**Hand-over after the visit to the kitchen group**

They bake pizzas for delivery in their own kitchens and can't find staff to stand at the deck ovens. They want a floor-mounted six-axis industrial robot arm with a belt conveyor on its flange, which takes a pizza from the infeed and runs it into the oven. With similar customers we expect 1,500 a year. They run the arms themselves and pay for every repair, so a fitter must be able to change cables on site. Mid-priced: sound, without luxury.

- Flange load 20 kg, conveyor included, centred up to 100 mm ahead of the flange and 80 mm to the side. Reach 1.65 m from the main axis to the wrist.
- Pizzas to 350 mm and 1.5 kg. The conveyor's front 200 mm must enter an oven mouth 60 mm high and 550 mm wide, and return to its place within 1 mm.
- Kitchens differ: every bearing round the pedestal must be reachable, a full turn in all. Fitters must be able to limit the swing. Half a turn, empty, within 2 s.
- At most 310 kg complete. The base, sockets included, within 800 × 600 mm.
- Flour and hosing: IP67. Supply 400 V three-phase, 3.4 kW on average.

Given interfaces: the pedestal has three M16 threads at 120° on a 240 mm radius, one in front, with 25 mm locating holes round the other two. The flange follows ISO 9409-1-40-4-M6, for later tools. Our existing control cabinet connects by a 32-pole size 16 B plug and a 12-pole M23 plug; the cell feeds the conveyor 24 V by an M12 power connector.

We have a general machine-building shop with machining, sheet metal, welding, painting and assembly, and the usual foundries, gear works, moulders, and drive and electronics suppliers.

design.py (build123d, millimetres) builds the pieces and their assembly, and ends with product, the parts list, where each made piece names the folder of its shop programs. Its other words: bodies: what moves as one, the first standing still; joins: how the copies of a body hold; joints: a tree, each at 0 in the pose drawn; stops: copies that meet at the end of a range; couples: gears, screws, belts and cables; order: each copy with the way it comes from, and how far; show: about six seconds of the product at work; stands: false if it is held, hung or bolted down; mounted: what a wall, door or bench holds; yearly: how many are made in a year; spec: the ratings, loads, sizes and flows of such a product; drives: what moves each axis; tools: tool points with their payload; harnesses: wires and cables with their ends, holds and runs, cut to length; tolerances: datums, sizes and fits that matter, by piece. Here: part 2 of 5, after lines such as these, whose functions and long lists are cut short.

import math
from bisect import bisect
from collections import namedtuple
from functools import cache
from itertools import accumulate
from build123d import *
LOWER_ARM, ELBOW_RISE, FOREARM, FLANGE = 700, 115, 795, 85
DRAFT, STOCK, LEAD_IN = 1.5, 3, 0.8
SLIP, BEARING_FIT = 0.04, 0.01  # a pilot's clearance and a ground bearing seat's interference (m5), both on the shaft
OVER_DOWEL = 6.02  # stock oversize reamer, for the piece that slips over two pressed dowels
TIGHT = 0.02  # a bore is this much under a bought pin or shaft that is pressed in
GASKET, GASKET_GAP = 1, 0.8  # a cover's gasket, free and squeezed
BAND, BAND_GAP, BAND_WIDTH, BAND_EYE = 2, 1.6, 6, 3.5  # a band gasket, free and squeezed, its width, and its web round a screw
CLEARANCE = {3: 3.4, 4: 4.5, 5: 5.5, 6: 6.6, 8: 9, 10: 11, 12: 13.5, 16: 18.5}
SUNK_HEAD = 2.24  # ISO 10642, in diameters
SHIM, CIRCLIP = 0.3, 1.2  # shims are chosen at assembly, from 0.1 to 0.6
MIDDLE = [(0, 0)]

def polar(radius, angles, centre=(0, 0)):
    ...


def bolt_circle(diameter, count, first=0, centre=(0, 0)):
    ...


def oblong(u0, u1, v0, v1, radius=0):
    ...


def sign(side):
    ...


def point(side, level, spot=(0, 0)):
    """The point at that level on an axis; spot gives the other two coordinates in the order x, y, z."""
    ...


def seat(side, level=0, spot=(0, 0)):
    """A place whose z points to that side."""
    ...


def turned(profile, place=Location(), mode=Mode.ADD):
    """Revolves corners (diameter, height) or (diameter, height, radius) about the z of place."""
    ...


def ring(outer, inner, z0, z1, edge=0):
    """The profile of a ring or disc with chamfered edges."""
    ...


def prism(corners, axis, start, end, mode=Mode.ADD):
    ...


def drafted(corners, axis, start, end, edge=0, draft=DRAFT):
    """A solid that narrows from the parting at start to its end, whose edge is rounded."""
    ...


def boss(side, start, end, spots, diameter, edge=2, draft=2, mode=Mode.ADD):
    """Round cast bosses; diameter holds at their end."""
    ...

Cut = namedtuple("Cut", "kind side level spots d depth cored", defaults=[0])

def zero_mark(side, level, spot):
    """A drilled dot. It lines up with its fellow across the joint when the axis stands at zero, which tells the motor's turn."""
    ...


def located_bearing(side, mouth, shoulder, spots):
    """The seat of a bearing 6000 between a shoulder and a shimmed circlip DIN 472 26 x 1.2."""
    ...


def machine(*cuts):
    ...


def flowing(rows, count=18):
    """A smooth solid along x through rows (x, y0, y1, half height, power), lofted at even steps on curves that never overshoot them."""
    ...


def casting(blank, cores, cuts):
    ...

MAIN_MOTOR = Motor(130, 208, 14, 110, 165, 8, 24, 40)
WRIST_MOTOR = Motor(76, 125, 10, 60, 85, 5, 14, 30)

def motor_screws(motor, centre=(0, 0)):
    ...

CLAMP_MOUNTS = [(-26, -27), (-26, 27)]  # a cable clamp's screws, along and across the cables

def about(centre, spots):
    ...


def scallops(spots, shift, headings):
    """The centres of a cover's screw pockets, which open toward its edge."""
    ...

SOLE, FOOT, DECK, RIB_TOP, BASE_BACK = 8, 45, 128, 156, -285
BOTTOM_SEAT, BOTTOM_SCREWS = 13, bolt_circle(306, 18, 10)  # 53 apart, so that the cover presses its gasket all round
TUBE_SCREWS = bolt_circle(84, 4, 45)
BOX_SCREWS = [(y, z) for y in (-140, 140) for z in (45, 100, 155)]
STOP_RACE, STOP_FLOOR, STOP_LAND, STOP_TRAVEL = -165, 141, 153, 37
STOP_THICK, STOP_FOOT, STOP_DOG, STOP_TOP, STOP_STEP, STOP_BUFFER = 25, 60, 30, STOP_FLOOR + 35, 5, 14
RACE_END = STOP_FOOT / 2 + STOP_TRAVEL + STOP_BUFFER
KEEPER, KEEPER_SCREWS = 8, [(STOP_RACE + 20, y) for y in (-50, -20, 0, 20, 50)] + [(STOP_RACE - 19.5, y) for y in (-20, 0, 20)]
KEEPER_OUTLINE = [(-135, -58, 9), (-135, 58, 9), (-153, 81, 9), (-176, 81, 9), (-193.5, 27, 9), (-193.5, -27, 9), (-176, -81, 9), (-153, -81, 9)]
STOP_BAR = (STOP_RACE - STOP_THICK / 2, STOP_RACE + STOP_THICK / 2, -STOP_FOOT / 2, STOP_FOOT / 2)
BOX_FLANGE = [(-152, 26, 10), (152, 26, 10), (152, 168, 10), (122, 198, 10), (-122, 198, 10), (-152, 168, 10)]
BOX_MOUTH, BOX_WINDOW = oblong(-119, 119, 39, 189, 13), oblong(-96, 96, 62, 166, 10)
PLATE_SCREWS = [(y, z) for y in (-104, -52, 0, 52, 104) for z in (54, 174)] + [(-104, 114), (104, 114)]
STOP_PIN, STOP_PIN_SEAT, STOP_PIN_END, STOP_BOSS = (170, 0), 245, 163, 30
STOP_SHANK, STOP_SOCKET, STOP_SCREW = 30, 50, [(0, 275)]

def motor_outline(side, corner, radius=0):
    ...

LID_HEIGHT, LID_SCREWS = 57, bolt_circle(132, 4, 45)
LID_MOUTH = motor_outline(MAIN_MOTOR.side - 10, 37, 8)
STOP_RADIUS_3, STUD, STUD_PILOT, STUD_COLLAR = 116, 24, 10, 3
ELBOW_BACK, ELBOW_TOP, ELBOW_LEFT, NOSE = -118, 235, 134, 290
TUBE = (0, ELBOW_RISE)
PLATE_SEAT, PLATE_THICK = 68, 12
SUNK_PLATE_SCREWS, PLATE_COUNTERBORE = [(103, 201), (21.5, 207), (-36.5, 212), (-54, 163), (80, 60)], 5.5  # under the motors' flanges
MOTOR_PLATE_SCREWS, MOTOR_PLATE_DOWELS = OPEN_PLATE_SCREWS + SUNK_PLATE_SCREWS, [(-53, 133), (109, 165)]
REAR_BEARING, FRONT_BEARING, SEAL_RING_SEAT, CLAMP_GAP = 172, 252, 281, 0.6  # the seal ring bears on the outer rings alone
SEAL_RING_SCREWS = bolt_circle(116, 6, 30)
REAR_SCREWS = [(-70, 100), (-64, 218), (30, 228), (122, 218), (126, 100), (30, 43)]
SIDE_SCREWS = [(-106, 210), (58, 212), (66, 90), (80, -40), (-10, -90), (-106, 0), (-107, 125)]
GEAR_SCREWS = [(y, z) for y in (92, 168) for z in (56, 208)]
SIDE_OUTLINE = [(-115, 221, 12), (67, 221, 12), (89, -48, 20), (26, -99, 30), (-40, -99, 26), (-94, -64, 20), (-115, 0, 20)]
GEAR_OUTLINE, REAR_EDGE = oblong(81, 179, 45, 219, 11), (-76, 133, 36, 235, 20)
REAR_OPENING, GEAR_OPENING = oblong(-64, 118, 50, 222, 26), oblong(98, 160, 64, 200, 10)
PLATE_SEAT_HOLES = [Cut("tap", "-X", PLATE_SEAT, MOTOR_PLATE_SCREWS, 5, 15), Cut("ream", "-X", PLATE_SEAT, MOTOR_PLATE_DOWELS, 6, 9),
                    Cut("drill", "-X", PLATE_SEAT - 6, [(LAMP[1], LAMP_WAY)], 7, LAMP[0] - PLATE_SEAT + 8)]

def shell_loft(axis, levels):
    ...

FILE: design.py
GEAR_COVER_CUTS = [
    Cut("rim", "-Y", ELBOW_LEFT, oblong(70, 190, 34, 230, 26), 50, 4, 50),
    Cut("drill", "-Y", ELBOW_LEFT, GEAR_SCREWS, CLEARANCE[5], 12),
    Cut("face", "+Y", ELBOW_LEFT + 10, scallops(GEAR_SCREWS, 7, (225, 135, 315, 45)), 26, 12),
]


def gear_cover_blank():
    return drafted(GEAR_OUTLINE, "Y", ELBOW_LEFT - STOCK, ELBOW_LEFT + 16, 4, draft=3)


def gear_cover_room():
    return drafted(oblong(99, 161, 58, 206, 14), "Y", ELBOW_LEFT - 4, ELBOW_LEFT + 10, 4, draft=3)


def make_gear_cover():
    return casting(gear_cover_blank(), [gear_cover_room()], GEAR_COVER_CUTS)


# ---------------------------------------------------------------- forearm and wrist
BELL, JOURNAL_FACE, WRIST_SEAM, WRIST_SCREW_SEAT = NOSE + 1.5 - FOREARM, 305 - FOREARM, -140, -185
FOREARM_ROWS = [(-462, -49.5, 49.5, 49.5, 2), (-360, -48, 48, 48, 2), (-262, -48, 48, 47, 2), (-232, -56, 56, 50, 2.3), (-198, -80, 80, 60, 3.4), (-172, -83, 83, 62, 4), (-132, -83, 83, 62, 4)]
FACET, FACET_HALF, FACET_TOP = (-452, -226), 17, 50.5  # the flat strip along each side
JOURNAL_SCREWS = bolt_circle(85, 10, 18)
WRIST_SCREWS = [(y, z) for z in (-53.5, 53.5) for y in (-20, 0, 20)]
WRIST_DOWELS = [(-52, 42), (52, -42)]
FOREARM_PLUG, FOREARM_PLUG_SEAT = [(-178, 0)], 81
WRIST_OIL_WAYS = [(62, 0), (-62, 0)]  # from the two plugs into the wrist; the forearm itself stays dry
FOREARM_MOUNT, FOREARM_MOUNT_SEAT = [(-180, -26)], 80
FOREARM_CUTS = [
    Cut("face", "-X", BELL, MIDDLE, 164, 7, 40),
    Cut("bore", "-X", BELL, MIDDLE, 100, JOURNAL_FACE - BELL, 50),
    Cut("tap", "-X", JOURNAL_FACE, JOURNAL_SCREWS, 6, 15),
    Cut("rim", "+X", WRIST_SEAM, oblong(-96, 96, -76, 76, 26), 50, 7, 76),
    Cut("bore", "+X", WRIST_SEAM, MIDDLE, 32, 8, 22),
    Cut("bore", "+X", WRIST_SEAM - 8, MIDDLE, 28, 7, 22),
    Cut("drill", "+X", WRIST_SEAM, WRIST_OIL_WAYS, 8, WRIST_SEAM - FOREARM_PLUG[0][0]),
    zero_mark("-Y", -72.5, (BELL + 3, 0)),
    Cut("drill", "+X", WRIST_SEAM, WRIST_SCREWS, CLEARANCE[8], WRIST_SEAM - WRIST_SCREW_SEAT + 1),
    Cut("ream", "+X", WRIST_SEAM, WRIST_DOWELS, 6, 10),
    *[Cut("back", "+X", WRIST_SCREW_SEAT, [(-12, z), (12, z)], 56, 10, 16) for z in (-71.5, 71.5)],
    Cut("face", "+Y", FOREARM_MOUNT_SEAT, FOREARM_MOUNT, 27, 4),
    Cut("tap", "+Y", FOREARM_MOUNT_SEAT, FOREARM_MOUNT, 4, 7),
    *[Cut(kind, side, FOREARM_PLUG_SEAT * sign(side), FOREARM_PLUG, d, depth) for side in ("+Y", "-Y") for kind, d, depth in (("face", 23, 4), ("tap", 16, 16))],
]


@cache
def forearm_blank():
    with BuildPart() as part:
        add(flowing(FOREARM_ROWS, 24))
        turned([(0, BELL - 6), (146, BELL - 6), (145, BELL + 9, 10), (104, BELL + 29, 24), (101, BELL + 48), (96, BELL + 52), (0, BELL + 52)], seat("+X"))
        prism([(BELL - 5, 0), (BELL - 2.5, 90), (WRIST_SEAM + 2.5, 90), (WRIST_SEAM + 5, 0), (WRIST_SEAM + 2.5, -90), (BELL - 2.5, -90)], "Y", -100, 100, Mode.INTERSECT)
        for way in (1, -1):
            with BuildPart(mode=Mode.PRIVATE) as facet:
                add(shell_loft("Y", [(way * y, oblong(FACET[0] - grown, FACET[1] + grown, -FACET_HALF - grown, FACET_HALF + grown, FACET_HALF + grown - 1))
                                     for y, grown in ((FACET_TOP + 1, -1), (35, 9))]))
                prism([(0, -30), (way * (FACET_TOP - 0.8), -30), (way * FACET_TOP, 0), (way * (FACET_TOP - 0.8), 30), (0, 30)], "X", BELL, WRIST_SEAM, Mode.INTERSECT)
            add(facet.part)
        for way in (1, -1):  # scoops for the wrist's screws
            with BuildPart(mode=Mode.PRIVATE) as scoop:
                add(drafted(oblong(-290, WRIST_SCREW_SEAT, -35, 35, 8), "Z", way * 70, way * 43, 3, draft=5))
                prism([(-300, way * 54), (-262, way * 45, 60), (-235, way * 42.5), (-170, way * 42.5), (-170, way * 80), (-300, way * 80)], "Y", -50, 50, Mode.INTERSECT)
            add(scoop.part, mode=Mode.SUBTRACT)
    return part.part


def forearm_core():
    with BuildPart() as part:
        turned([(0, BELL - 20), (54, BELL - 20), (54, -468, 6), (82, -445, 10), (80, -275, 20), (68, -225, 20), (68, -158, 6), (24, -158), (24, -120), (0, -120)], seat("+X"))
        add(shell_loft("X", [(-250, oblong(-30, 30, -22, 22, 18)), (-195, oblong(-68, 68, -31, 31, 22)), (-159, oblong(-71, 71, -31, 31, 22))]))
        for side in ("+Y", "-Y"):
            add(drafted(oblong(-194, -140, -15, 15, 12), "Y", sign(side) * 80, sign(side) * 51, 3), mode=Mode.SUBTRACT)
    return part.part


def make_forearm():
    return casting(forearm_blank(), [forearm_core()], FOREARM_CUTS)


TILT_HALF, TILT_SIDE, TILT_GAP, COVER_FACE, CAP_FACE = 31.5, 28, 1.5, 80, -79
NOSE_HEAD, NOSE_HEAD_BACK = 79, 58.5  # the housing of the flange's bearing, just outside the cheeks
CROSS_SHAFT, SIDE_SHAFT = (-88, 0), (-54, 0)
MITRE_BACK = 18  # a mitre gear's mounting distance
TRUNNION_BEARING, SPLINE_SEAT = 34, 66.5
FORK_FLOOR, FORK_SHOULDER = -117.5, CROSS_SHAFT[0] - MITRE_BACK
FORK_ROWS = [(-146, -83, 83, 62, 4), (-118, -83, 82, 61, 4), (-85, -77, 79, 59, 3.4), (-40, -70, 77, 57, 3.4), (0, -66, 76, 55, 3.6)]
PEAR = [(-132, -30, 14), (-132, 30, 14), (-12, 59, 56), (58, 58, 57), (58, -58, 57), (-12, -59, 56)]
COVER_ANGLES = (-108, -54, 0, 54, 108)
COVER_SCREWS = polar(51, COVER_ANGLES) + [(x, way * z) for x, z in ((-70, 36), (-122, 20)) for way in (1, -1)]
COVER_DOWELS = polar(51, (-81, 81))
SPLINE_SCREWS = bolt_circle(75, 8, 22.5)
FORK_CUTS = [
    Cut("rim", "-X", WRIST_SEAM, oblong(-96, 96, -76, 76, 26), 50, 7, 76),
    Cut("pocket", "-X", WRIST_SEAM, MIDDLE, 70, FORK_FLOOR - WRIST_SEAM),
    Cut("pocket", "-X", WRIST_SEAM, [SIDE_SHAFT], 49, FORK_FLOOR - WRIST_SEAM),
    *located_bearing("-X", FORK_FLOOR, FORK_SHOULDER, [*MIDDLE, SIDE_SHAFT]),
    Cut("ream", "-X", FORK_SHOULDER, MIDDLE, 22, MITRE_BACK),
    Cut("ream", "-X", FORK_SHOULDER, [SIDE_SHAFT], 22, 86),
    Cut("drill", "-X", WRIST_SEAM, WRIST_OIL_WAYS[:1], 8, 42),
    Cut("tap", "-X", WRIST_SEAM, WRIST_SCREWS, 8, 18),
    Cut("ream", "-X", WRIST_SEAM, WRIST_DOWELS, OVER_DOWEL, 11),
    Cut("rim", "+Y", COVER_FACE, oblong(-150, 80, -80, 80, 26), 50, 5, 80),
    Cut("bore", "+Y", COVER_FACE, MIDDLE, 85, COVER_FACE - SPLINE_SEAT, 42),
    Cut("pocket", "+Y", SPLINE_SEAT, MIDDLE, 66, SPLINE_SEAT - 42, 42),
    Cut("bore", "+Y", 42, MIDDLE, 52, 42 - TRUNNION_BEARING, 42),
    Cut("bore", "+Y", TRUNNION_BEARING, MIDDLE, 47, 6, 42),
    Cut("tap", "+Y", SPLINE_SEAT, SPLINE_SCREWS, 4, 12),
    Cut("bore", "+Y", COVER_FACE, [CROSS_SHAFT], 26, COVER_FACE - MITRE_BACK + SHIM),
    Cut("drill", "+Y", MITRE_BACK, [CROSS_SHAFT], 22.5, 30),
    Cut("tap", "+Y", COVER_FACE, COVER_SCREWS, 5, 13),
    Cut("ream", "+Y", COVER_FACE, COVER_DOWELS, 6, 10),
    Cut("face", "-Y", CAP_FACE, MIDDLE, 84, 4, 40),
    Cut("bore", "-Y", CAP_FACE, MIDDLE, 52, -CAP_FACE - TRUNNION_BEARING + SHIM, 42),
    Cut("bore", "-Y", SHIM - TRUNNION_BEARING, MIDDLE, 47, 6, 42),
    zero_mark("+Z", 56.3, (0, -38)),
]


@cache
def fork_blank():
    with BuildPart() as part:
        add(flowing(FORK_ROWS, 12))
        prism([(WRIST_SEAM - 5, 0), (WRIST_SEAM - 2.5, 90), (90, 90), (90, -90), (WRIST_SEAM - 2.5, -90)], "Y", -100, 100, Mode.INTERSECT)
        turned([(0, CAP_FACE - STOCK), (72, CAP_FACE - STOCK), (75, -70, 4), (111, -57, 6), (113, -32), (113, 60), (0, 60)], seat("+Y"))
        turned([(0, -125), (54, -125), (46, -20), (0, -20)], seat("+X", 0, SIDE_SHAFT))
        add(shell_loft("X", [(x, [(-56, -half), (-56, half), (crest, 2), (crest - 0.5, 0), (crest, -2)]) for x, half, crest in ((-112, 22, -79), (-30, 30, -78))]))  # the ridge up to the cap
        with BuildPart(mode=Mode.PRIVATE) as pad:
            prism(PEAR, "Y", 54, COVER_FACE + 6)
            chamfer(pad.faces().sort_by(Axis.Y)[0].edges(), 9)
            prism([(40, -80), (COVER_FACE + 2, -80), (COVER_FACE + 4, 0), (COVER_FACE + 2, 80), (40, 80)], "X", -140, 80, Mode.INTERSECT)
        add(pad.part)
    return part.part


def nose_reliefs():
    """The room that the nose's head takes from the fork's inner edges toward both ends of axis 5."""
    half, floor = NOSE_HEAD / 2 + TILT_GAP, NOSE_HEAD_BACK - TILT_GAP
    with BuildPart() as part:
        for way in (1, -1):
            prism([(8, way * floor), (-15.3, way * floor, floor), (-52.4, way * 35.6, 5), (-73.4, way * 72, 5), (8, way * 72)], "Y", -half, half)
        fillet(part.edges().filter_by(Axis.Y, reverse=True), 3)
    return part.solids()


def fork_core():
    with BuildPart() as part:
        prism([(-122, 80), (-70, 36, 20), (-70, -36, 20), (-122, -80), (90, -80), (90, 80)], "Y", -TILT_HALF - TILT_GAP, TILT_HALF + TILT_GAP)
        fillet(part.edges().filter_by(Axis.Y, reverse=True), 3)
        for side in ("+Y", "-Y"):  # bosses for the seals
            boss(side, -sign(side) * 36, -sign(side) * (TILT_SIDE + TILT_GAP), MIDDLE, 59, 1, mode=Mode.SUBTRACT)
        add(nose_reliefs())
        turned([(0, -100), (43, -100), (43, 45), (59, 45, 3), (61, 100), (0, 100)], seat("+Y"))
        add(drafted([(-72, -16, 15), (-15, -16), (-15, 16), (-72, 16, 15)], "X", WRIST_SEAM - 20, FORK_FLOOR - 4, 3))
        boss("+X", WRIST_SEAM - 20, FORK_FLOOR - 3, MIDDLE, 62, 3)
    return part.part


def make_wrist_fork():
    return casting(fork_blank(), [fork_core()], FORK_CUTS)


COVER_FLOOR, COVER_TOP, IDLER = 90, 100, (CROSS_SHAFT[0] / 2, 0)
WRIST_COVER_CUTS = [
    Cut("rim", "-Y", COVER_FACE, oblong(-145, 80, -80, 80, 26), 50, 4, 80),
    Cut("face", "-Y", COVER_FLOOR, [(0, 0), IDLER, CROSS_SHAFT], 28, 2),
    Cut("bore", "-Y", COVER_FLOOR, [(0, 0), CROSS_SHAFT], 22, 6 + SHIM),
    Cut("pocket", "-Y", COVER_FLOOR + 6, [(0, 0), CROSS_SHAFT], 16, 0.8),
    Cut("bore", "-Y", COVER_FLOOR, [IDLER], 10, 7),
    Cut("drill", "-Y", COVER_FACE, COVER_SCREWS, CLEARANCE[5], 16),
    Cut("ream", "-Y", COVER_FACE, COVER_DOWELS, OVER_DOWEL, 8),
    Cut("face", "+Y", COVER_FACE + 12, scallops(COVER_SCREWS, 3.5, (*COVER_ANGLES, 105, -105, 140, -140)), 18, 10),
]


def wrist_cover_blank():
    with BuildPart() as part:
        add(drafted(PEAR, "Y", COVER_FACE - STOCK, COVER_TOP, 11, draft=2))
        boss("+Y", COVER_TOP - 1, COVER_TOP + 1.5, MIDDLE, 30, 0, 30)
    return part.part


def wrist_cover_room():
    return drafted([(-106, -18, 16), (-106, 18, 16), (-70, 20), (-58, 31, 8), (-8, 45, 40), (44, 44, 43), (44, -44, 43), (-8, -45, 40), (-58, -31, 8), (-70, -20)], "Y", COVER_FACE - 4, COVER_FLOOR - 0.3, draft=2)


def make_wrist_cover():
    return casting(wrist_cover_blank(), [wrist_cover_room()], WRIST_COVER_CUTS)


# The flange runs in a crossed roller bearing 40 x 65 x 10 of 10.6 kN; axis 5's peak torque puts 3.2 kN on it
TILT_NOSE, SPLINE_6_SEAT, OUTPUT_BEARING, NOSE_CAP_FACE = 37, 34, 62, 74.5
TRUNNION_5_SCREWS, TRUNNION_6_SCREWS, REDUCER_6_SCREWS = bolt_circle(31, 8, 22.5), bolt_circle(32, 6, 30), polar(27, [a + b for a in (90, 270) for b in (-45, -15, 15, 45)])
TRUNNION_DOWELS = bolt_circle(31, 2, 90)
TILT_CUTS = [
    *[Cut("rim", side, sign(side) * level, oblong(-78, front, -62, 62, 26), 50, 4, 62) for side in ("+Y", "-Y") for level, front in ((TILT_HALF, 56), (TILT_SIDE, 31))],
    Cut("bore", "+Y", TILT_SIDE, MIDDLE, 20, 4.5),
    Cut("tap", "+Y", TILT_SIDE, TRUNNION_5_SCREWS, 4, 11),
    Cut("ream", "+Y", TILT_SIDE, TRUNNION_DOWELS, 4, 9),
    Cut("bore", "-Y", -TILT_SIDE, MIDDLE, 26, TILT_SIDE + 13),
    Cut("tap", "-Y", -TILT_SIDE, TRUNNION_6_SCREWS, 3, 10.5),
    Cut("face", "+X", TILT_NOSE, MIDDLE, 100, 5),
    Cut("bore", "+X", TILT_NOSE, MIDDLE, 60, TILT_NOSE - SPLINE_6_SEAT),
    *located_bearing("+X", SPLINE_6_SEAT, MITRE_BACK, MIDDLE),
    Cut("drill", "+X", MITRE_BACK, MIDDLE, 22.5, 12),
    Cut("tap", "+X", SPLINE_6_SEAT, REDUCER_6_SCREWS, 3, 7),
    zero_mark("+Z", 34.7, (0, -23)),
]


def tilt_blank():
    side = [(TILT_NOSE + 3.5, 34), (-24, 36, 30), (-38, 14), (-62, 12, 5)]
    with BuildPart() as part:
        for way in (1, -1):
            add(drafted(side + [(c[0], -c[1], *c[2:]) for c in side[::-1]], "Y", 0, way * (TILT_HALF + STOCK)))
    return part.part


def make_tilt_housing():
    return casting(tilt_blank(), [], TILT_CUTS)


# ---------------------------------------------------------------- gears, all
# All are hobbed, case-hardened and ground on their seats; a gear works then grinds the flanks, which suits them to the 23 m/s of axis 1's mesh
GEAR_GRADE, GEAR_RUN_OUT = 5, 0.016  # ISO 1328
BACKLASH, SET_BACKLASH, PRESSURE_ANGLE = 0.06, 0.02, 20
Gear = namedtuple("Gear", "module teeth start end backlash", defaults=[BACKLASH])  # start and end: the faces of the teeth
SMALL_SHAFT, OUTER_SHAFT = 10, 20
CENTRE_GEAR, PINION_1 = Gear(2, 98, 283, 295), Gear(2, 52, 282, 296)
CENTRE_GEAR_SEAT, CENTRE_GEAR_SCREWS = 272, bolt_circle(96, 6)
MOTOR_FACE, GEARHEAD_LENGTH, GEARHEAD_FLANGE, GEARHEAD_RATIO = PLATE_SEAT - PLATE_THICK, 60, 25, 32
GEARHEAD_PILOT, GEARHEAD_SHAFT, GEARHEAD_TIP = 70, 22, 33
# Axis 4's gearhead sits in an eccentric sleeve, which is turned until its mesh has 0.04 of play (run-out moves it by 0.012 each way) and is then clamped by the gearhead's screws
SLEEVE, SLEEVE_COLLAR, SLEEVE_LENGTH, THROW = 74, 77, 54, 0.2
SHORT_PINION, LONG_PINION, PINION_FLOOR = Gear(1.5, 36, 23, 39), Gear(1.5, 30, 42, 58), WRIST_MOTOR.shaft_length + 0.5  # from the motor's face
WHEEL_4, WHEEL_5, WHEEL_6 = Gear(1.5, 80, 138, 156, SET_BACKLASH), Gear(1.5, 52, 81, 93), Gear(1.5, 58, 100, 112)  # from axis 3
PINION_4 = SHORT_PINION._replace(backlash=SET_BACKLASH)
TANG, TANG_SPAN = 6, (72, 87)  # the inner shaft's end slides in the axis 5 wheel on two flats
TANG_SOCKET = (TANG + 2 * SLIP, SMALL_SHAFT + 0.1)
TANG_GAUGED = {"datums": [[TANG / 2, 0, sum(TANG_SPAN) / 2]], "features": [{"at": [-TANG / 2, 0, sum(TANG_SPAN) / 2], "place": 0.03}]}
TRANSFER_WHEEL, TRANSFER_PINION, SIDE_SHAFT_END, SIDE_KEY = Gear(1, 64, -137, -129), Gear(1, 44, -137, -129), -132.5, -123  # from axis 5
TRANSFER_HUB = -140.5  # the wheel is set flush with the outer shaft's end; its hub then clears the front bearing, which floats as the forearm warms
TILT_PINION, TILT_IDLER = Gear(1, 30, 81.5, 89), Gear(1, 58, 82.5, 88.5)
MITRE, MITRE_PIN, GENERATOR_PIN = Gear(1.25, 16, 6.5, 11), 14.5, 62
WAVE_RATIO = 50
MOTOR_BEARING = {4: 44.5, 5: 106.5, 6: -18.5}  # where each wrist motor stands round axis 4


def centres(a, b):
    return a.module * (a.teeth + b.teeth) / 2


FIRST_STAGE = {4: (WHEEL_4, PINION_4), 5: (WHEEL_5, SHORT_PINION), 6: (WHEEL_6, LONG_PINION)}
WRIST_MOTORS = {n: polar(centres(*pair), [MOTOR_BEARING[n]], TUBE)[0] for n, pair in FIRST_STAGE.items()}
SLEEVE_CENTRE = polar(THROW, [MOTOR_BEARING[4] - 90], WRIST_MOTORS[4])[0]


def half_tooth(module, teeth, radius, backlash=BACKLASH):
    """Half the angle that an involute tooth fills at that radius."""
    pitch, pressure = module * teeth / 2, math.radians(PRESSURE_ANGLE)
    roll = math.acos(min(1, pitch * math.cos(pressure) / radius))
    return math.degrees(math.pi / 2 / teeth - backlash / 2 / pitch + math.tan(pressure) - pressure - math.tan(roll) + roll)


def gear_radii(gear):
    return gear.module * (gear.teeth / 2 - 1.25), gear.module * gear.teeth / 2, gear.module * (gear.teeth / 2 + 1)


def rim(gear):
    """The corners of a gear's blank at the tips of its teeth."""
    return [(2 * gear_radii(gear)[2], z) for z in (gear.start, gear.end)]


def hob(gear):
    flank = [(r, half_tooth(gear.module, gear.teeth, r, gear.backlash)) for r in gear_radii(gear)]
    flanks = [[polar(r, [360 * k / gear.teeth + way * half])[0] for r, half in flank[::-way]] for k in range(gear.teeth) for way in (-1, 1)]
    teeth = Wire([edge for a, b in zip(flanks, flanks[1:] + flanks[:1]) for edge in (Edge.make_three_point_arc(*a), Edge.make_line(a[2], b[0]))])
    extrude(Pos(0, 0, gear.start) * Face(teeth), gear.end - gear.start, dir=(0, 0, 1))


def cross_hole(z, d, through):
    return Cut("drill", "+Y", through / 2, [(0, z)], d, through + 1)


def keyway(width, reach, z0, z1, mode=Mode.SUBTRACT):
    prism(oblong(0, reach, -width / 2, width / 2), "Z", z0, z1, mode)


# A turned piece: its profile, its holes, for a gear its teeth and keyway (width, reach from the axis), and a groove (floor, start, width)
Round = namedtuple("Round", "profile cuts gear keyway groove", defaults=[(), None, None, None])


def round_piece(piece):
    with BuildPart() as part:
        if piece.gear:
            turned([(2 * gear_radii(piece.gear)[0] - 0.5, c[1]) if c in rim(piece.gear) else c for c in piece.profile])
            with BuildPart(mode=Mode.PRIVATE) as teeth:
                hob(piece.gear)
                turned(ring(2 * gear_radii(piece.gear)[0] - 1, 0, piece.gear.start, piece.gear.end), mode=Mode.SUBTRACT)
            add(teeth.part)
        else:
            turned(piece.profile)
        if piece.keyway:
            keyway(*piece.keyway, min(c[1] for c in piece.profile), max(c[1] for c in piece.profile))
        if piece.groove:
            floor, start, width = piece.groove
            turned(ring(2 * floor, floor, start, start + width), mode=Mode.SUBTRACT)
        if piece.cuts:
            machine(*piece.cuts)
    return part.part


def bore(d, z0, z1, edge=0.4):
    """The corners of a bore from its far end z1 back to z0, with a lead-in at both."""
    return [(d + 2 * edge, z1), (d, z1 - edge), (d, z0 + edge), (d + 2 * edge, z0)]


def keyseat(shaft, z):
    """For a key 3 x 3 x 14, DIN 6885."""
    return Cut("rim", "+X", shaft / 2 - 1.8, oblong(-1.5, 1.5, z - 7, z + 7, 1.45), 2.5, 2, 3)


def motor_pinion(gear):
    return Round([(30, 5), (30, gear.start), *rim(gear), (21, gear.end), (21, PINION_FLOOR), *bore(WRIST_MOTOR.shaft, 5, PINION_FLOOR)], (), gear, (5, 9.3))


def tilt_shaft(start, shoulder, pin, inner_seat):
    d, end = SMALL_SHAFT + BEARING_FIT, COVER_FLOOR + 6
    return Round([(0, start), (inner_seat - 1, start), (inner_seat, start + 0.5), (inner_seat, shoulder), (13, shoulder), (13, TILT_PINION.start), *rim(TILT_PINION), (13, TILT_PINION.end),
                  (13, COVER_FLOOR), (d, COVER_FLOOR), (d, end - 0.5), (d - 1, end), (0, end)], [cross_hole(pin, 3, d)], TILT_PINION)


O_RING_GROOVE, GENERATOR_GROOVE = (96, 274.5, 3.3), (7.6, 44.5, 0.9)
JOURNAL_END, JOURNAL_KEY, CLAMP_RING_SCREWS = 138.5, (143, 168), bolt_circle(44, 6, 30)
JOURNAL_FLANGE = (298, JOURNAL_FACE + FOREARM)
TRUNNION_END, INPUT_6_KEY = 42.5, 37
FLANGE_BACK, FLANGE_SHOULDER, NOSE_SEAM, NOSE_END = OUTPUT_BEARING + 2, OUTPUT_BEARING + 10, OUTPUT_BEARING + 8, 78
FLANGE_CLAMP_FACE = FLANGE_BACK - 0.1  # the clamp meets the bearing's inner ring first, and its screws draw it home on the flange
NOSE_CAP_SCREWS, REDUCER_6_SCREW_SEAT = bolt_circle(72, 12, 15), OUTPUT_BEARING - 3.5
TOOL_SCREWS, TOOL_DOWEL, TOOL_HOLES = bolt_circle(40, 4, 45), [(0, 20)], 8  # ISO 9409-1-40-4-M6; all five holes are blind
FLANGE_SCREWS, FLANGE_DOWELS = bolt_circle(19, 6), bolt_circle(15.2, 2, 90)
SET_SCREWS = [Cut("tap", "-Y", -15, [(0, z)], 4, 7) for z in (118.5, -123.5)]
TUBE_FLANGE, DRUM, DRUM_PIN = DECK - 6, 50, 19

ROUND = {
    "centre gear": Round([(118, 269), (118, CENTRE_GEAR.start), *rim(CENTRE_GEAR), (85, CENTRE_GEAR.end), (85, 298), (80, 298), (80, 307), (78.5, 308), (68, 308),
                          (68, CENTRE_GEAR_SEAT), (110, CENTRE_GEAR_SEAT), (110, 269.5), (111, 269)],
                         [Cut("pocket", "+Z", CENTRE_GEAR.end, CENTRE_GEAR_SCREWS, 10, 6), Cut("drill", "+Z", CENTRE_GEAR.end - 6, CENTRE_GEAR_SCREWS, CLEARANCE[5], 18),
                          Cut("drill", "+Z", CENTRE_GEAR.end, bolt_circle(150, 12), 25, 13)], CENTRE_GEAR),
    "axis 1 pinion": Round([*rim(PINION_1), (44, PINION_1.end), (44, 322), *bore(MAIN_MOTOR.shaft, 287.5, 322), (36, 287.5), (36, PINION_1.start)], (), PINION_1, (8, 15.3)),
    "short pinion": motor_pinion(SHORT_PINION),
    "long pinion": motor_pinion(LONG_PINION),
    "axis 4 pinion": Round([(38, 5), (38, PINION_4.start), *rim(PINION_4), (31, PINION_4.end), (31, GEARHEAD_TIP + 0.5), *bore(GEARHEAD_SHAFT - TIGHT, 5, GEARHEAD_TIP + 0.5)],
                           (), PINION_4, (6, 13.8)),
    "axis 4 wheel": Round([*rim(WHEEL_4), (74, WHEEL_4.end), (74, REAR_BEARING), *bore(55, WHEEL_4.start, REAR_BEARING)], (), WHEEL_4, (8, 30.8)),
    "axis 5 wheel": Round([(19, PLATE_SEAT - 7), (20 + BEARING_FIT, PLATE_SEAT - 6.5), (20 + BEARING_FIT, PLATE_SEAT), (23, PLATE_SEAT), (23, WHEEL_5.start), *rim(WHEEL_5),
                           (20, WHEEL_5.end), (20, WHEEL_6.start - 2.5), (13, WHEEL_6.start - 2.5), (10.05, WHEEL_6.start - 5), (10.05, TANG_SPAN[1] - 2), (TANG, TANG_SPAN[1] - 2),
                           (TANG, PLATE_SEAT - 7)], (), WHEEL_5),
    "axis 6 wheel": Round([*rim(WHEEL_6), (30, WHEEL_6.end), (30, JOURNAL_END - 14), *bore(OUTER_SHAFT, WHEEL_6.start, JOURNAL_END - 14)],
                          SET_SCREWS[:1], WHEEL_6, (3, 11.4)),
    "transfer wheel": Round([(23.8, TRANSFER_HUB), (26, TRANSFER_HUB + 1), (26, TRANSFER_WHEEL.start), *rim(TRANSFER_WHEEL), (30, TRANSFER_WHEEL.end), (30, -119),
                             *bore(OUTER_SHAFT, TRANSFER_HUB, -119)],
                            SET_SCREWS[1:], TRANSFER_WHEEL, (3, 11.4)),
    "transfer pinion": Round([*rim(TRANSFER_PINION), (18, TRANSFER_PINION.end), (18, -118), (15, -118), (15, FORK_SHOULDER - 8),
                              *bore(SMALL_SHAFT, SIDE_SHAFT_END - 0.5, FORK_SHOULDER - 8), (17, SIDE_SHAFT_END - 0.5), (17, TRANSFER_PINION.start)], (), TRANSFER_PINION, (3, 6.4)),
    "tilt drive shaft": tilt_shaft(7, MITRE_BACK + 8, MITRE_PIN, SMALL_SHAFT + BEARING_FIT),
    "tilt input shaft": tilt_shaft(TRUNNION_END - 6, 76, GENERATOR_PIN, SMALL_SHAFT - BEARING_FIT),  # its inner end (g6) slides by hand into the trunnion's bearing
    "tilt idler": Round([*rim(TILT_IDLER), *bore(22 - TIGHT / 2, TILT_IDLER.start, TILT_IDLER.end)], (), TILT_IDLER),
    # ------------------------------------------------------------ other turned pieces
    "idler pin": Round([(0, 82.5), (9, 82.5), (10, 83), (10, 88.5), (13, 88.5), (13, COVER_FLOOR), (10.04, COVER_FLOOR), (10.04, 96), (9, 96.5), (0, 96.5)]),
    "side shaft": Round([(0, SIDE_SHAFT_END), (9, SIDE_SHAFT_END), (10, SIDE_SHAFT_END + 0.5), (10, FORK_SHOULDER), (14, FORK_SHOULDER), (14, -33), (10, -33), (10, -7.5), (9, -7), (0, -7)],
                        [cross_hole(-MITRE_PIN, 3, SMALL_SHAFT), Cut("tap", "-Z", SIDE_SHAFT_END, MIDDLE, 4, 8), keyseat(SMALL_SHAFT, SIDE_KEY)]),
    "flange input shaft": Round([(0, 7), (9, 7), (10, 7.5), (10, MITRE_BACK + 8), (14, MITRE_BACK + 8), (14, 29.5), (8, 29.5), (8, 46), (5.5, 49), (5.5, OUTPUT_BEARING),
                                 (4, OUTPUT_BEARING), (4, OUTPUT_BEARING + 3.5), (3, OUTPUT_BEARING + 4), (0, OUTPUT_BEARING + 4)],
                                [cross_hole(MITRE_PIN, 3, SMALL_SHAFT), keyseat(8, INPUT_6_KEY)], groove=GENERATOR_GROOVE),
    "nose housing": Round([(62, TILT_NOSE + 0.5), (63, TILT_NOSE + 1), (63, NOSE_HEAD_BACK), (NOSE_HEAD - 3, NOSE_HEAD_BACK), (NOSE_HEAD, NOSE_HEAD_BACK + 1.5),
                           (NOSE_HEAD, NOSE_SEAM - 0.1), (65.8, NOSE_SEAM - 0.1), (65, NOSE_SEAM - 0.5), (65, OUTPUT_BEARING), (56, OUTPUT_BEARING), (56, OUTPUT_BEARING - 1),
                           (46, OUTPUT_BEARING - 1), (46, SPLINE_6_SEAT + 6.5), (60, SPLINE_6_SEAT + 6.5), (60, TILT_NOSE + 0.8), (60.6, TILT_NOSE + 0.5)],
                          [Cut("tap", "+Z", NOSE_SEAM - 0.1, NOSE_CAP_SCREWS, 3, 7), Cut("pocket", "+Z", OUTPUT_BEARING, REDUCER_6_SCREWS, 6, OUTPUT_BEARING - REDUCER_6_SCREW_SEAT),
                           Cut("drill", "+Z", REDUCER_6_SCREW_SEAT, REDUCER_6_SCREWS, CLEARANCE[3], 18.5)]),
    "nose cap": Round([(NOSE_HEAD, NOSE_SEAM), (NOSE_HEAD, NOSE_CAP_FACE - 0.5), (NOSE_HEAD - 1, NOSE_CAP_FACE), (65.5, NOSE_CAP_FACE), (65.5, NOSE_END - 0.5), (64.5, NOSE_END),
                       (59, NOSE_END), (58, NOSE_END - 0.5), (58, NOSE_END - 4.5), (55, NOSE_END - 4.5), (55, FLANGE_SHOULDER), (65, FLANGE_SHOULDER), (65, NOSE_SEAM + 0.4),
                       (65.8, NOSE_SEAM)], [Cut("drill", "+Z", NOSE_CAP_FACE, NOSE_CAP_SCREWS, CLEARANCE[3], 5), zero_mark("+Z", NOSE_CAP_FACE, (0, -36))]),

    # it lies under the flexspline's screws and clamps the bearing's inner ring
    "flange clamp": Round([(44.4, OUTPUT_BEARING - 2.2), (45, OUTPUT_BEARING - 1.9), (45, OUTPUT_BEARING), (40 - SLIP, OUTPUT_BEARING), (40 - SLIP, FLANGE_CLAMP_FACE - 0.3),
                           (39.4, FLANGE_CLAMP_FACE), (11, FLANGE_CLAMP_FACE), (11, OUTPUT_BEARING), (28, OUTPUT_BEARING), (28, OUTPUT_BEARING - 2.2)],
                          [Cut("drill", "+Z", FLANGE_CLAMP_FACE, FLANGE_SCREWS, CLEARANCE[4], 3), Cut("ream", "+Z", FLANGE_CLAMP_FACE, FLANGE_DOWELS, 3, 3)]),
    "eccentric sleeve": Round([(SLEEVE_COLLAR, 0), (SLEEVE_COLLAR, 2), (SLEEVE - SLIP / 2, 2), (SLEEVE - SLIP / 2, SLEEVE_LENGTH - 0.5), (SLEEVE - 1, SLEEVE_LENGTH), (68, SLEEVE_LENGTH), (68, 0)],
                              [Cut("bore", "-Z", 0, [(THROW, 0)], GEARHEAD_PILOT, SLEEVE_LENGTH + 0.5, 67),
                               *[Cut("drill", side, sign(side) * SLEEVE / 2, [(0, SLEEVE_LENGTH - 6)], 5, 4) for side in ("+X", "+Y", "-X", "-Y")]]),
    "guide sleeve": Round([(23.5, -8), (25 - SLIP / 2, -7), (25 - SLIP / 2, -0.5), (25.08, 0), (25.08, 11.5), (24, 12), *bore(17, -8, 12)]),  # it enters the pedestal plate's 25 H7
    "stop pin": Round([(0, STOP_PIN_END), (38, STOP_PIN_END), (40, STOP_PIN_END + 1), (40, STOP_PIN_SEAT - 10), (32, STOP_PIN_SEAT - 5), (STOP_SHANK - SLIP, STOP_PIN_SEAT - 1),
                       (STOP_SHANK - SLIP, STOP_PIN_SEAT + STOP_SOCKET - 1), (STOP_SHANK - 2, STOP_PIN_SEAT + STOP_SOCKET), (0, STOP_PIN_SEAT + STOP_SOCKET)],
                      [Cut("tap", "+X", STOP_SHANK / 2, STOP_SCREW, 8, 13)]),
    "cable tube": Round([(100, TUBE_FLANGE), (100, DECK), (65 - SLIP, DECK), (65 - SLIP, 318.5), (63, 321), *bore(57, TUBE_FLANGE, 321, 1.5)],
                        [Cut("drill", "-Z", TUBE_FLANGE, TUBE_SCREWS, CLEARANCE[5], 7)]),
    "journal": Round([(54, JOURNAL_END), (55 - SLIP / 2, 139), (55 - SLIP / 2, REAR_BEARING + 0.5), (63.5, REAR_BEARING + 0.5), (65, REAR_BEARING + 1.5), (65, FRONT_BEARING + 18),
                      (70.5, FRONT_BEARING + 18), (72, FRONT_BEARING + 20), (72, JOURNAL_FLANGE[0]), *ring(100 - SLIP, 0, *JOURNAL_FLANGE, 1)[:4],
                      (29, JOURNAL_FLANGE[1]), (28, JOURNAL_FLANGE[1] - 0.5), (28, JOURNAL_FLANGE[0]), (25, JOURNAL_FLANGE[0]),
                      (25, JOURNAL_END + 7), (32, JOURNAL_END + 7), (32, 139), (33, JOURNAL_END)],
                     [Cut("drill", "+Z", JOURNAL_FLANGE[1], JOURNAL_SCREWS, CLEARANCE[6], 8),
                      Cut("tap", "-Z", JOURNAL_END, CLAMP_RING_SCREWS, 4, 10),
                      Cut("rim", "+X", 23.5, oblong(-4, 4, *JOURNAL_KEY, 3.9), 6, 5, 8)]),
    "bearing spacer": Round(ring(99.8, 90, REAR_BEARING + 18, FRONT_BEARING, 0.5)),
    "inner spacer": Round(ring(74, 65.2, REAR_BEARING + 18, FRONT_BEARING, 0.5)),  # ground with the outer one, which sets the preload
    "seal ring": Round([(99, FRONT_BEARING + 18), (100 - SLIP, FRONT_BEARING + 18.5), (100 - SLIP, SEAL_RING_SEAT), (129, SEAL_RING_SEAT), (129, NOSE), (91, NOSE), (90, NOSE - 1),
                        (90, SEAL_RING_SEAT), (84, SEAL_RING_SEAT), (84, FRONT_BEARING + 18)],
                       [Cut("pocket", "+Z", NOSE, SEAL_RING_SCREWS, 10, 5.5), Cut("drill", "+Z", NOSE - 5.5, SEAL_RING_SCREWS, CLEARANCE[5], 4)], groove=O_RING_GROOVE),
    "clamp ring": Round(ring(66, 28, 133, WHEEL_4.start, 0.5), [Cut("drill", "+Z", WHEEL_4.start, CLAMP_RING_SCREWS, CLEARANCE[4], 6)]),
    "drive trunnion": Round([(0, TILT_SIDE - 4), (19, TILT_SIDE - 4), (20 - SLIP / 2, TILT_SIDE - 3.5), (20 - SLIP / 2, TILT_SIDE), (39, TILT_SIDE), (40, TILT_SIDE + 0.5), (40, TRUNNION_BEARING + 7),
                             (43.5, TRUNNION_BEARING + 7), (43.5, 44), (40, 44), (40, TRUNNION_END), (22.8, TRUNNION_END), (22, 42), (22, TRUNNION_END - 6),
                             (16, TRUNNION_END - 6), (16, 35), (0, 35)],
                            [Cut("drill", "+Z", TRUNNION_END, TRUNNION_5_SCREWS, CLEARANCE[4], 15), Cut("ream", "+Z", TRUNNION_END, TRUNNION_DOWELS, 4 - TIGHT, 15)]),
    "hollow trunnion": Round([(25.4, MITRE_BACK), (26 - SLIP / 2, 18.5), (26 - SLIP / 2, TILT_SIDE), (39, TILT_SIDE), (40, TILT_SIDE + 0.5), (40, TRUNNION_BEARING + 7),
                              (43.5, TRUNNION_BEARING + 7), (43.5, TRUNNION_END), (18, TRUNNION_END), (18, MITRE_BACK + 6), (22, MITRE_BACK + 6), (22, 18.3), (22.6, MITRE_BACK)],
                             [Cut("pocket", "+Z", TRUNNION_END, TRUNNION_6_SCREWS, 6, 3.5), Cut("drill", "+Z", TRUNNION_END - 3.5, TRUNNION_6_SCREWS, CLEARANCE[3], 11.5)]),
    "wrist cap": Round([(51, 70), (52.09, 71), (52.09, -CAP_FACE), (71, -CAP_FACE), (71, 84), (68, 85.5), (0, 85.5), (0, 79.5), (16, 79.5), (16, 78 + SHIM), (22, 78 + SHIM),
                        (22, 70.5), (23, 70)]),
    # ISO 9409-1-40-4-M6
    "tool flange": Round([(10.4, OUTPUT_BEARING - 2.5), (11 - SLIP / 2, OUTPUT_BEARING - 2.2), (11 - SLIP / 2, FLANGE_BACK), (39.4, FLANGE_BACK), (40, FLANGE_BACK + 0.3),
                          (40, FLANGE_SHOULDER), (49, FLANGE_SHOULDER), (50, FLANGE_SHOULDER + 1), (50, FLANGE - 1), (49, FLANGE), (0, FLANGE),
                          (0, OUTPUT_BEARING + 5), (7, OUTPUT_BEARING + 5), (7, OUTPUT_BEARING + 4), (9, OUTPUT_BEARING + 4), (9, OUTPUT_BEARING - 2.5)],
                         [Cut("bore", "+Z", FLANGE, MIDDLE, 25, 6), Cut("tap", "+Z", FLANGE, TOOL_SCREWS, 6, TOOL_HOLES), Cut("ream", "+Z", FLANGE, TOOL_DOWEL, 6, TOOL_HOLES),
                          Cut("tap", "-Z", FLANGE_BACK, FLANGE_SCREWS, 4, 9), Cut("ream", "-Z", FLANGE_BACK, FLANGE_DOWELS, 3 - TIGHT, 5), zero_mark("-Y", -25, (0, FLANGE - 4))]),
    "belt drum": Round([(DRUM + 7, 0), (DRUM + 8, 0.5), (DRUM + 8, 2), (DRUM, 2.5), (DRUM, 13), (DRUM - 2, 14), (24, 14), (24, 24), *bore(12.05, 0, 24)],
                       [cross_hole(DRUM_PIN, 4, 24)]),  # its flange keeps the belt off the rail
    "damper": Round([(30, 0), (29.4, STUD - STUD_COLLAR, 2), (19.4, STUD - STUD_COLLAR), (19, 0)]),
    "damper stud": Round([(19, -STUD_PILOT), (20 - SLIP, 0.5 - STUD_PILOT), (20 - SLIP, 0), (28, 0), (28, STUD_COLLAR), (20, STUD_COLLAR), (20, STUD - 1), (18, STUD), (9, STUD), (9, -STUD_PILOT)]),
}


def make_centre_gear():
    return round_piece(ROUND["centre gear"])


def make_axis_1_pinion():
    return round_piece(ROUND["axis 1 pinion"])


def make_short_pinion():
    return round_piece(ROUND["short pinion"])


def make_long_pinion():
    return round_piece(ROUND["long pinion"])


def make_axis_4_pinion():
    return round_piece(ROUND["axis 4 pinion"])


def make_eccentric_sleeve():
    return round_piece(ROUND["eccentric sleeve"])


def make_flange_input_shaft():
    return round_piece(ROUND["flange input shaft"])


def make_nose_housing():
    return round_piece(ROUND["nose housing"])


def make_nose_cap():
    return round_piece(ROUND["nose cap"])


def make_flange_clamp():
    return round_piece(ROUND["flange clamp"])


def make_axis_4_wheel():
    return round_piece(ROUND["axis 4 wheel"])


def make_axis_5_wheel():
    with BuildPart() as part:
        add(round_piece(ROUND["axis 5 wheel"]))
        prism(oblong(*(way * size / 2 for size in TANG_SOCKET for way in (-1, 1))), "Z", PLATE_SEAT - 7, WHEEL_6.start, Mode.SUBTRACT)
    return part.part


def make_axis_6_wheel():
    return round_piece(ROUND["axis 6 wheel"])


def make_transfer_wheel():
    return round_piece(ROUND["transfer wheel"])


def make_transfer_pinion():
    return round_piece(ROUND["transfer pinion"])


def make_tilt_drive_shaft():
    return round_piece(ROUND["tilt drive shaft"])


def make_tilt_input_shaft():
    return round_piece(ROUND["tilt input shaft"])


def make_tilt_idler():
    return round_piece(ROUND["tilt idler"])


def make_idler_pin():
    return round_piece(ROUND["idler pin"])


def make_side_shaft():
    return round_piece(ROUND["side shaft"])


def make_guide_sleeve():
    return round_piece(ROUND["guide sleeve"])


def make_stop_pin():
    return round_piece(ROUND["stop pin"])


def make_cable_tube():
    return round_piece(ROUND["cable tube"])


def make_journal():
    return round_piece(ROUND["journal"])


def make_bearing_spacer():
    return round_piece(ROUND["bearing spacer"])


def make_inner_spacer():
    return round_piece(ROUND["inner spacer"])


def make_seal_ring():
    return round_piece(ROUND["seal ring"])


def make_clamp_ring():
    return round_piece(ROUND["clamp ring"])


def make_drive_trunnion():
    return round_piece(ROUND["drive trunnion"])


def make_hollow_trunnion():
    return round_piece(ROUND["hollow trunnion"])


def make_wrist_cap():
    return round_piece(ROUND["wrist cap"])


def make_tool_flange():
    return round_piece(ROUND["tool flange"])


def make_belt_drum():
    return round_piece(ROUND["belt drum"])


def make_damper_stud():
    return round_piece(ROUND["damper stud"])


def make_damper():
    return round_piece(ROUND["damper"])


# ---------------------------------------------------------------- shafts of ground bar and tube, and the motor plate
INNER_END, INNER_CLIP, SHAFT_LEAD = FOREARM + CROSS_SHAFT[0] - 7, FOREARM + FORK_SHOULDER - 8, 0.45
INNER_SHAFT = Round([(0, TANG_SPAN[0]), (SMALL_SHAFT - 2 * SHAFT_LEAD, TANG_SPAN[0]), (SMALL_SHAFT, TANG_SPAN[0] + 1.5), (SMALL_SHAFT, INNER_CLIP - 1.1), (9.6, INNER_CLIP - 1.1),
                     (9.6, INNER_CLIP), (SMALL_SHAFT, INNER_CLIP), (SMALL_SHAFT, INNER_END - 1), (SMALL_SHAFT - 2 * SHAFT_LEAD, INNER_END), (0, INNER_END)],
                    [cross_hole(FOREARM + CROSS_SHAFT[0] - MITRE_PIN, 3, SMALL_SHAFT),
                     *[Cut("rim", side, sign(side) * TANG / 2, oblong(-12, 12, TANG_SPAN[0] - 7, TANG_SPAN[1], 5.5), 10, 2.5, 24) for side in ("+X", "-X")]])
OUTER_KEYS = (WHEEL_6.start + 14, FOREARM + TRANSFER_WHEEL.start + 9)
# The inner shaft runs in two needle bearings in reamed seats. The rear one takes the tooth load and stands in the elbow's oil, with the seal behind it.
# The front one is sealed and greased for life; it shortens the free span to 440, which whirls at twice the shaft's top speed.
OUTER_BORE, NEEDLE_SEAT, REAR_NEEDLES, FRONT_NEEDLES = 13, 14, 10, 14
OUTER_END, REAR_SEAT_FLOOR, FRONT_SEAT_FLOOR = FOREARM - 119, WHEEL_6.start + 14, FOREARM - 250
OUTER_TUBE = Round([*ring(OUTER_SHAFT, 0, WHEEL_6.start, OUTER_END, SHAFT_LEAD)[:4], (OUTER_BORE, OUTER_END), (OUTER_BORE, WHEEL_6.start)],
                   [Cut("ream", "-Z", WHEEL_6.start, MIDDLE, NEEDLE_SEAT - TIGHT, REAR_SEAT_FLOOR - WHEEL_6.start),
                    Cut("ream", "+Z", OUTER_END, MIDDLE, NEEDLE_SEAT - TIGHT, OUTER_END - FRONT_SEAT_FLOOR), *[keyseat(OUTER_SHAFT, z) for z in OUTER_KEYS]])
CROSS_SHAFT_6 = Round(ring(SMALL_SHAFT, 0, 7, 78), [cross_hole(z, 3, SMALL_SHAFT) for z in (MITRE_PIN, MITRE_PIN - SIDE_SHAFT[0])])
MOTOR_PLATE = [(-62, 52, 70), (116, 52, 31), (116, 220, 31), (-62, 220, 31)]
MOTOR_PLATE_CUTS = [
    Cut("bore", "+X", PLATE_SEAT, [WRIST_MOTORS[5], WRIST_MOTORS[6]], WRIST_MOTOR.pilot, PLATE_THICK + 0.5),
    Cut("bore", "+X", PLATE_SEAT, [SLEEVE_CENTRE], SLEEVE, PLATE_THICK + 0.5),
    Cut("bore", "+X", PLATE_SEAT, [TUBE], 32, 7),
    Cut("pocket", "+X", PLATE_SEAT - 7, [TUBE], 27, 1),
    Cut("pocket", "-X", MOTOR_FACE, [SLEEVE_CENTRE], SLEEVE_COLLAR + 0.4, 2, 70),
    Cut("pocket", "-X", MOTOR_FACE, SUNK_PLATE_SCREWS, 10, PLATE_COUNTERBORE),
    Cut("tap", "+X", PLATE_SEAT, [spot for centre in WRIST_MOTORS.values() for spot in motor_screws(WRIST_MOTOR, centre)], 5, PLATE_THICK + 2),
    Cut("drill", "+X", PLATE_SEAT, MOTOR_PLATE_SCREWS, CLEARANCE[5], PLATE_THICK + 1),
    Cut("ream", "+X", PLATE_SEAT, MOTOR_PLATE_DOWELS, OVER_DOWEL, PLATE_THICK + 1),
]


def make_inner_shaft():
    return round_piece(INNER_SHAFT)


def make_outer_shaft():
    return round_piece(OUTER_TUBE)


def make_cross_shaft():
    return round_piece(CROSS_SHAFT_6)


# Housings that meet on two dowels stay interchangeable: each pair of holes is reamed in one set-up, within this zone, and gauged
DOWEL_POSITION = 0.03
DOWELLED = {"Elbow housing": PLATE_SEAT_HOLES, "Motor plate": MOTOR_PLATE_CUTS, "Forearm": FOREARM_CUTS, "Wrist fork": FORK_CUTS, "Wrist cover": WRIST_COVER_CUTS}


def close_dowels(cuts):
    return {"features": [{"at": list(point(cut.side, cut.level - sign(cut.side) * cut.depth / 2, spot)), "d": cut.d, "size": "H7", "position": DOWEL_POSITION}
                         for cut in cuts if cut.spots in (MOTOR_PLATE_DOWELS, WRIST_DOWELS, COVER_DOWELS) for spot in cut.spots]}


def make_motor_plate():
    with BuildPart() as part:
        prism(MOTOR_PLATE, "X", MOTOR_FACE, PLATE_SEAT)
        machine(*MOTOR_PLATE_CUTS)
    return part.part


# ---------------------------------------------------------------- conveyor tool, from the flange's face
TOOL_HALF, TOOL_PLATE = 215, 8
BAR = (TOOL_PLATE, TOOL_PLATE + 20, -80, -30)  # x and z of the rear bar
ADAPTER_SCREWS = [(y, z) for y in (-20, 20) for z in (-48, -68)]
ADAPTER_DOWELS = [(-35, -58), (35, -58)]
# The first dowel places the rear bar. The second only keeps it level: it stands in a slot of the adapter, which takes up the scatter of their distance
SLOT_LENGTH, SLOT_WIDTH = 8, 6.1
ADAPTER_SLOT = [(*corner, 3) for corner in about(ADAPTER_DOWELS[1], [c[:2] for c in oblong(-SLOT_LENGTH / 2, SLOT_LENGTH / 2, -SLOT_WIDTH / 2, SLOT_WIDTH / 2)])]
BAR_SCREWS = [(TOOL_PLATE + 10, z) for z in (-43, -67)]
ROLLER, BELT_THICK = (62, -22), 2
ROD, ROD_BORE = 14, 6  # tubes, as they lie far out on the arm
RODS = [(x, ROLLER[1] + (DRUM - ROD) / 2) for x in (200, 340)]
NOSE_ROLLER, NOSE_ROLLER_HALF, TAKE_UP = 20, TOOL_HALF - 1.5, 4
NOSE_AXIS = (485, ROLLER[1] + (DRUM - NOSE_ROLLER) / 2)
DRUM_PLACES = [(-TOOL_HALF + 1.5, "+Y"), (TOOL_HALF - 1.5, "-Y")]
SPROCKET_TEETH, SPROCKET_WIDTH, BELT_HALF = 13, 14, TOOL_HALF - 4.5
SPROCKET_PLACES = [(y - SPROCKET_WIDTH / 2, "+Y") for y in (-134, -64, 64, 134)]  # their teeth run beside the belt's joints, and so track it
TOOL_MOTOR_FACE, TOOL_MOTOR_SCREWS = TOOL_HALF + TOOL_PLATE, bolt_circle(70, 4, 45)
BAR_CUTS = [Cut("tap", "-X", BAR[0], ADAPTER_SCREWS, 8, 23), Cut("ream", "-X", BAR[0], ADAPTER_DOWELS, 6, 9),
            *[Cut("tap", side, sign(side) * TOOL_HALF, BAR_SCREWS, 8, 16) for side in ("+Y", "-Y")]]
BED_ROD = Round(ring(ROD, ROD_BORE, -TOOL_HALF, TOOL_HALF), [Cut("tap", side, sign(side) * TOOL_HALF, MIDDLE, 8, 16) for side in ("+Z", "-Z")])
NOSE_AXLE = Round(ring(12, 4, -TOOL_HALF, TOOL_HALF), [Cut("tap", side, sign(side) * TOOL_HALF, MIDDLE, 6, 11) for side in ("+Z", "-Z")])
NOSE_TUBE = Round(ring(NOSE_ROLLER, 13, -NOSE_ROLLER_HALF, NOSE_ROLLER_HALF), [Cut("ream", side, sign(side) * NOSE_ROLLER_HALF, MIDDLE, 14, 10) for side in ("+Z", "-Z")])
BELT_SHAFT = Round(ring(12, 0, -TOOL_MOTOR_FACE, TOOL_MOTOR_FACE + 24),
                   [*[cross_hole(y + sign(side) * DRUM_PIN, 4, 12) for y, side in DRUM_PLACES + SPROCKET_PLACES],
                    Cut("rim", "+X", 5, oblong(-12, 12, TOOL_MOTOR_FACE + 2, TOOL_MOTOR_FACE + 32, 5.5), 10, 1.5, 24)])


def make_rear_bar():
    with BuildPart() as part:
        prism(oblong(*BAR), "Y", -TOOL_HALF, TOOL_HALF)
        machine(*BAR_CUTS)
    return part.part


def make_bed_rod():
    return round_piece(BED_ROD)


def make_nose_axle():
    return round_piece(NOSE_AXLE)


def make_nose_roller():
    return round_piece(NOSE_TUBE)


def make_belt_shaft():
    return round_piece(BELT_SHAFT)


# ---------------------------------------------------------------- sheet pieces
# holes: (spots, diameter); windows: outlines; cuts: what is drilled after the laser
Flat = namedtuple("Flat", "thickness corners holes windows cuts", defaults=[(), (), ()])
POWER_SOCKET, SIGNAL_SOCKET, TOOL_SOCKET = (-38, 90), (54, 90), (85, 90)
POWER_SOCKET_SCREWS, SIGNAL_SOCKET_SCREWS = [(u, v) for u in (-51.5, 51.5) for v in (-16, 16)], bolt_circle(40, 4, 45)  # housing size 16 B; M23 flange
POWER_FLANGE, SIGNAL_FLANGE = oblong(-56.5, 56.5, -21.5, 21.5, 4), oblong(-19, 19, -19, 19, 4)
BRAKE_BOARD, BRAKE_BOARD_AT, BRAKE_BOARD_HOLES = (168, 42), (0, 141), [(x, y) for x in (-79, 0, 79) for y in (-17, 17)]
BUTTONS = [(x, 9) for x in (-60, -36, -12, 12, 36, 60)]
GUARD, GUARD_SCREWS, PLATE_EARTH = 8, [(-88, 9), (88, 9)], (28, 76)  # the buttons lie sunk in the guard, where only a fingertip reaches them
BOARD, STANDOFF, PLATE, BRACKET = 1.6, 10, 4, 6
SADDLE_SCREWS, SADDLE_SHEET, SADDLE_WIDTH, SADDLE_END = [(0, -39), (0, 39)], 2, 20, 46
DUCT_LANES = {"power": ((-2, -11), 25), "signal": ((-12, 14), 11.8), "tool": ((4, 12.5), 6.6)}  # place, diameter
PRONG, GROMMET_SUNK = (2, 7.5), 2  # the looms are tied to a prong that runs between them
INSERT, INSERT_HOLES = (52, 28, 12), {"signal": (18.5, 10), "power": (1.8, 19), "tool": (-16.7, 13.5)}  # across, diameter
SADDLE_HEIGHT = INSERT[1] - 2  # it squeezes the insert
BOTTOM_OUTLINE, PLATE_OUTLINE = oblong(-161, 161, -161, 161, 160.5), oblong(-112, 112, 46, 182, 8)

# Gaskets: outline, opening, screws and their size
GASKETS = {
    "bottom gasket": (BOTTOM_OUTLINE, oblong(-143, 143, -143, 143, 142.5), BOTTOM_SCREWS, 6),
    "plate gasket": (PLATE_OUTLINE, BOX_WINDOW, PLATE_SCREWS, 5),
    "power socket gasket": (POWER_FLANGE, oblong(-38.5, 38.5, -17.5, 17.5, 2), POWER_SOCKET_SCREWS, 4),
    "signal socket gasket": (SIGNAL_FLANGE, oblong(-12, 12, -12, 12, 11.5), SIGNAL_SOCKET_SCREWS, 4),
    "lid gasket": (motor_outline(MAIN_MOTOR.side, 24, 5), LID_MOUTH, LID_SCREWS, 5),
    "rear gasket": (oblong(*REAR_EDGE), REAR_OPENING, REAR_SCREWS, 5),
}
# Where the screws stand far apart, a thick, narrow band follows the cover as it bows: outline, screws and their size
BAND_GASKETS = {
    "box gasket": (BOX_FLANGE, BOX_SCREWS, 6),
    "side gasket": (SIDE_OUTLINE, SIDE_SCREWS, 5),
    "gear cover gasket": (GEAR_OUTLINE, GEAR_SCREWS, 5),
}
FLAT = {
    **{name: Flat(GASKET, edge, [(spots, CLEARANCE[size])], [opening]) for name, (edge, opening, spots, size) in GASKETS.items()},
    **{name: Flat(BAND, edge, [(spots, CLEARANCE[size])]) for name, (edge, spots, size) in BAND_GASKETS.items()},
    "bottom cover": Flat(5, BOTTOM_OUTLINE, [(BOTTOM_SCREWS, CLEARANCE[6])]),
    "connector plate": Flat(PLATE, PLATE_OUTLINE,
                            [(PLATE_SCREWS, CLEARANCE[5]), ([SIGNAL_SOCKET], 24), (about(BRAKE_BOARD_AT, BUTTONS), 12)],
                            [oblong(POWER_SOCKET[0] - 40, POWER_SOCKET[0] + 40, POWER_SOCKET[1] - 18, POWER_SOCKET[1] + 18, 3)],
                            [Cut("tap", "+Z", PLATE, about(POWER_SOCKET, POWER_SOCKET_SCREWS) + about(SIGNAL_SOCKET, SIGNAL_SOCKET_SCREWS), 4, PLATE + 1.5),
                             Cut("tap", "+Z", PLATE, about(BRAKE_BOARD_AT, GUARD_SCREWS), 4, PLATE + 1.5), Cut("tap", "+Z", PLATE, [PLATE_EARTH], 5, PLATE + 1.5),
                             Cut("tap", "+Z", PLATE, about(BRAKE_BOARD_AT, BRAKE_BOARD_HOLES), 3, PLATE + 1.5), Cut("tap", "+Z", PLATE, [TOOL_SOCKET], 16, PLATE + 3)]),
    "button guard": Flat(GUARD, oblong(-97, 97, -6, 24, 6), [(BUTTONS, 18)], (), [Cut("drill", "+Z", GUARD, GUARD_SCREWS, CLEARANCE[4], GUARD + 1)]),
    "stop keeper": Flat(KEEPER, KEEPER_OUTLINE, (),
                        [oblong(STOP_BAR[0] + STOP_STEP - 0.7, STOP_BAR[1] - STOP_STEP + 0.7, *(way * (STOP_TRAVEL + (STOP_DOG + STOP_BUFFER) / 2) for way in (-1, 1)), 2)],
                        [Cut("sink", "+Z", KEEPER, KEEPER_SCREWS, CLEARANCE[6], KEEPER + 1, 6 * SUNK_HEAD)]),
    "stop buffer": Flat(10, [(-11, RACE_END - STOP_BUFFER, 2), (11, RACE_END - STOP_BUFFER, 2), (11, RACE_END, 6), (-11, RACE_END, 6)]),
    "tie bar": Flat(3, [(-37, -37, 5), (-23, -37, 5), (-23, -22), (-29, -16), (-29, PRONG[0], 2), (16, PRONG[0], 2), (16, PRONG[1], 2), (-29, PRONG[1], 2),
                        (-29, 16), (-23, 22), (-23, 37, 5), (-37, 37, 5)], [(TUBE_SCREWS[1:3], CLEARANCE[5])]),
    "clamp bracket": Flat(BRACKET, [(-39, -40, 10), (-14, -40), (-10, -47, 3), (11, -47, 3), (11, 47, 3), (-10, 47, 3), (-14, 40), (-39, 40, 10), (-39, 15, 4), (-14, 13, 4),
                              (-14, -13, 4), (-39, -15, 4)], [(CLAMP_MOUNTS, CLEARANCE[8])], (), [Cut("tap", "+Z", BRACKET, SADDLE_SCREWS, 5, BRACKET + 2)]),
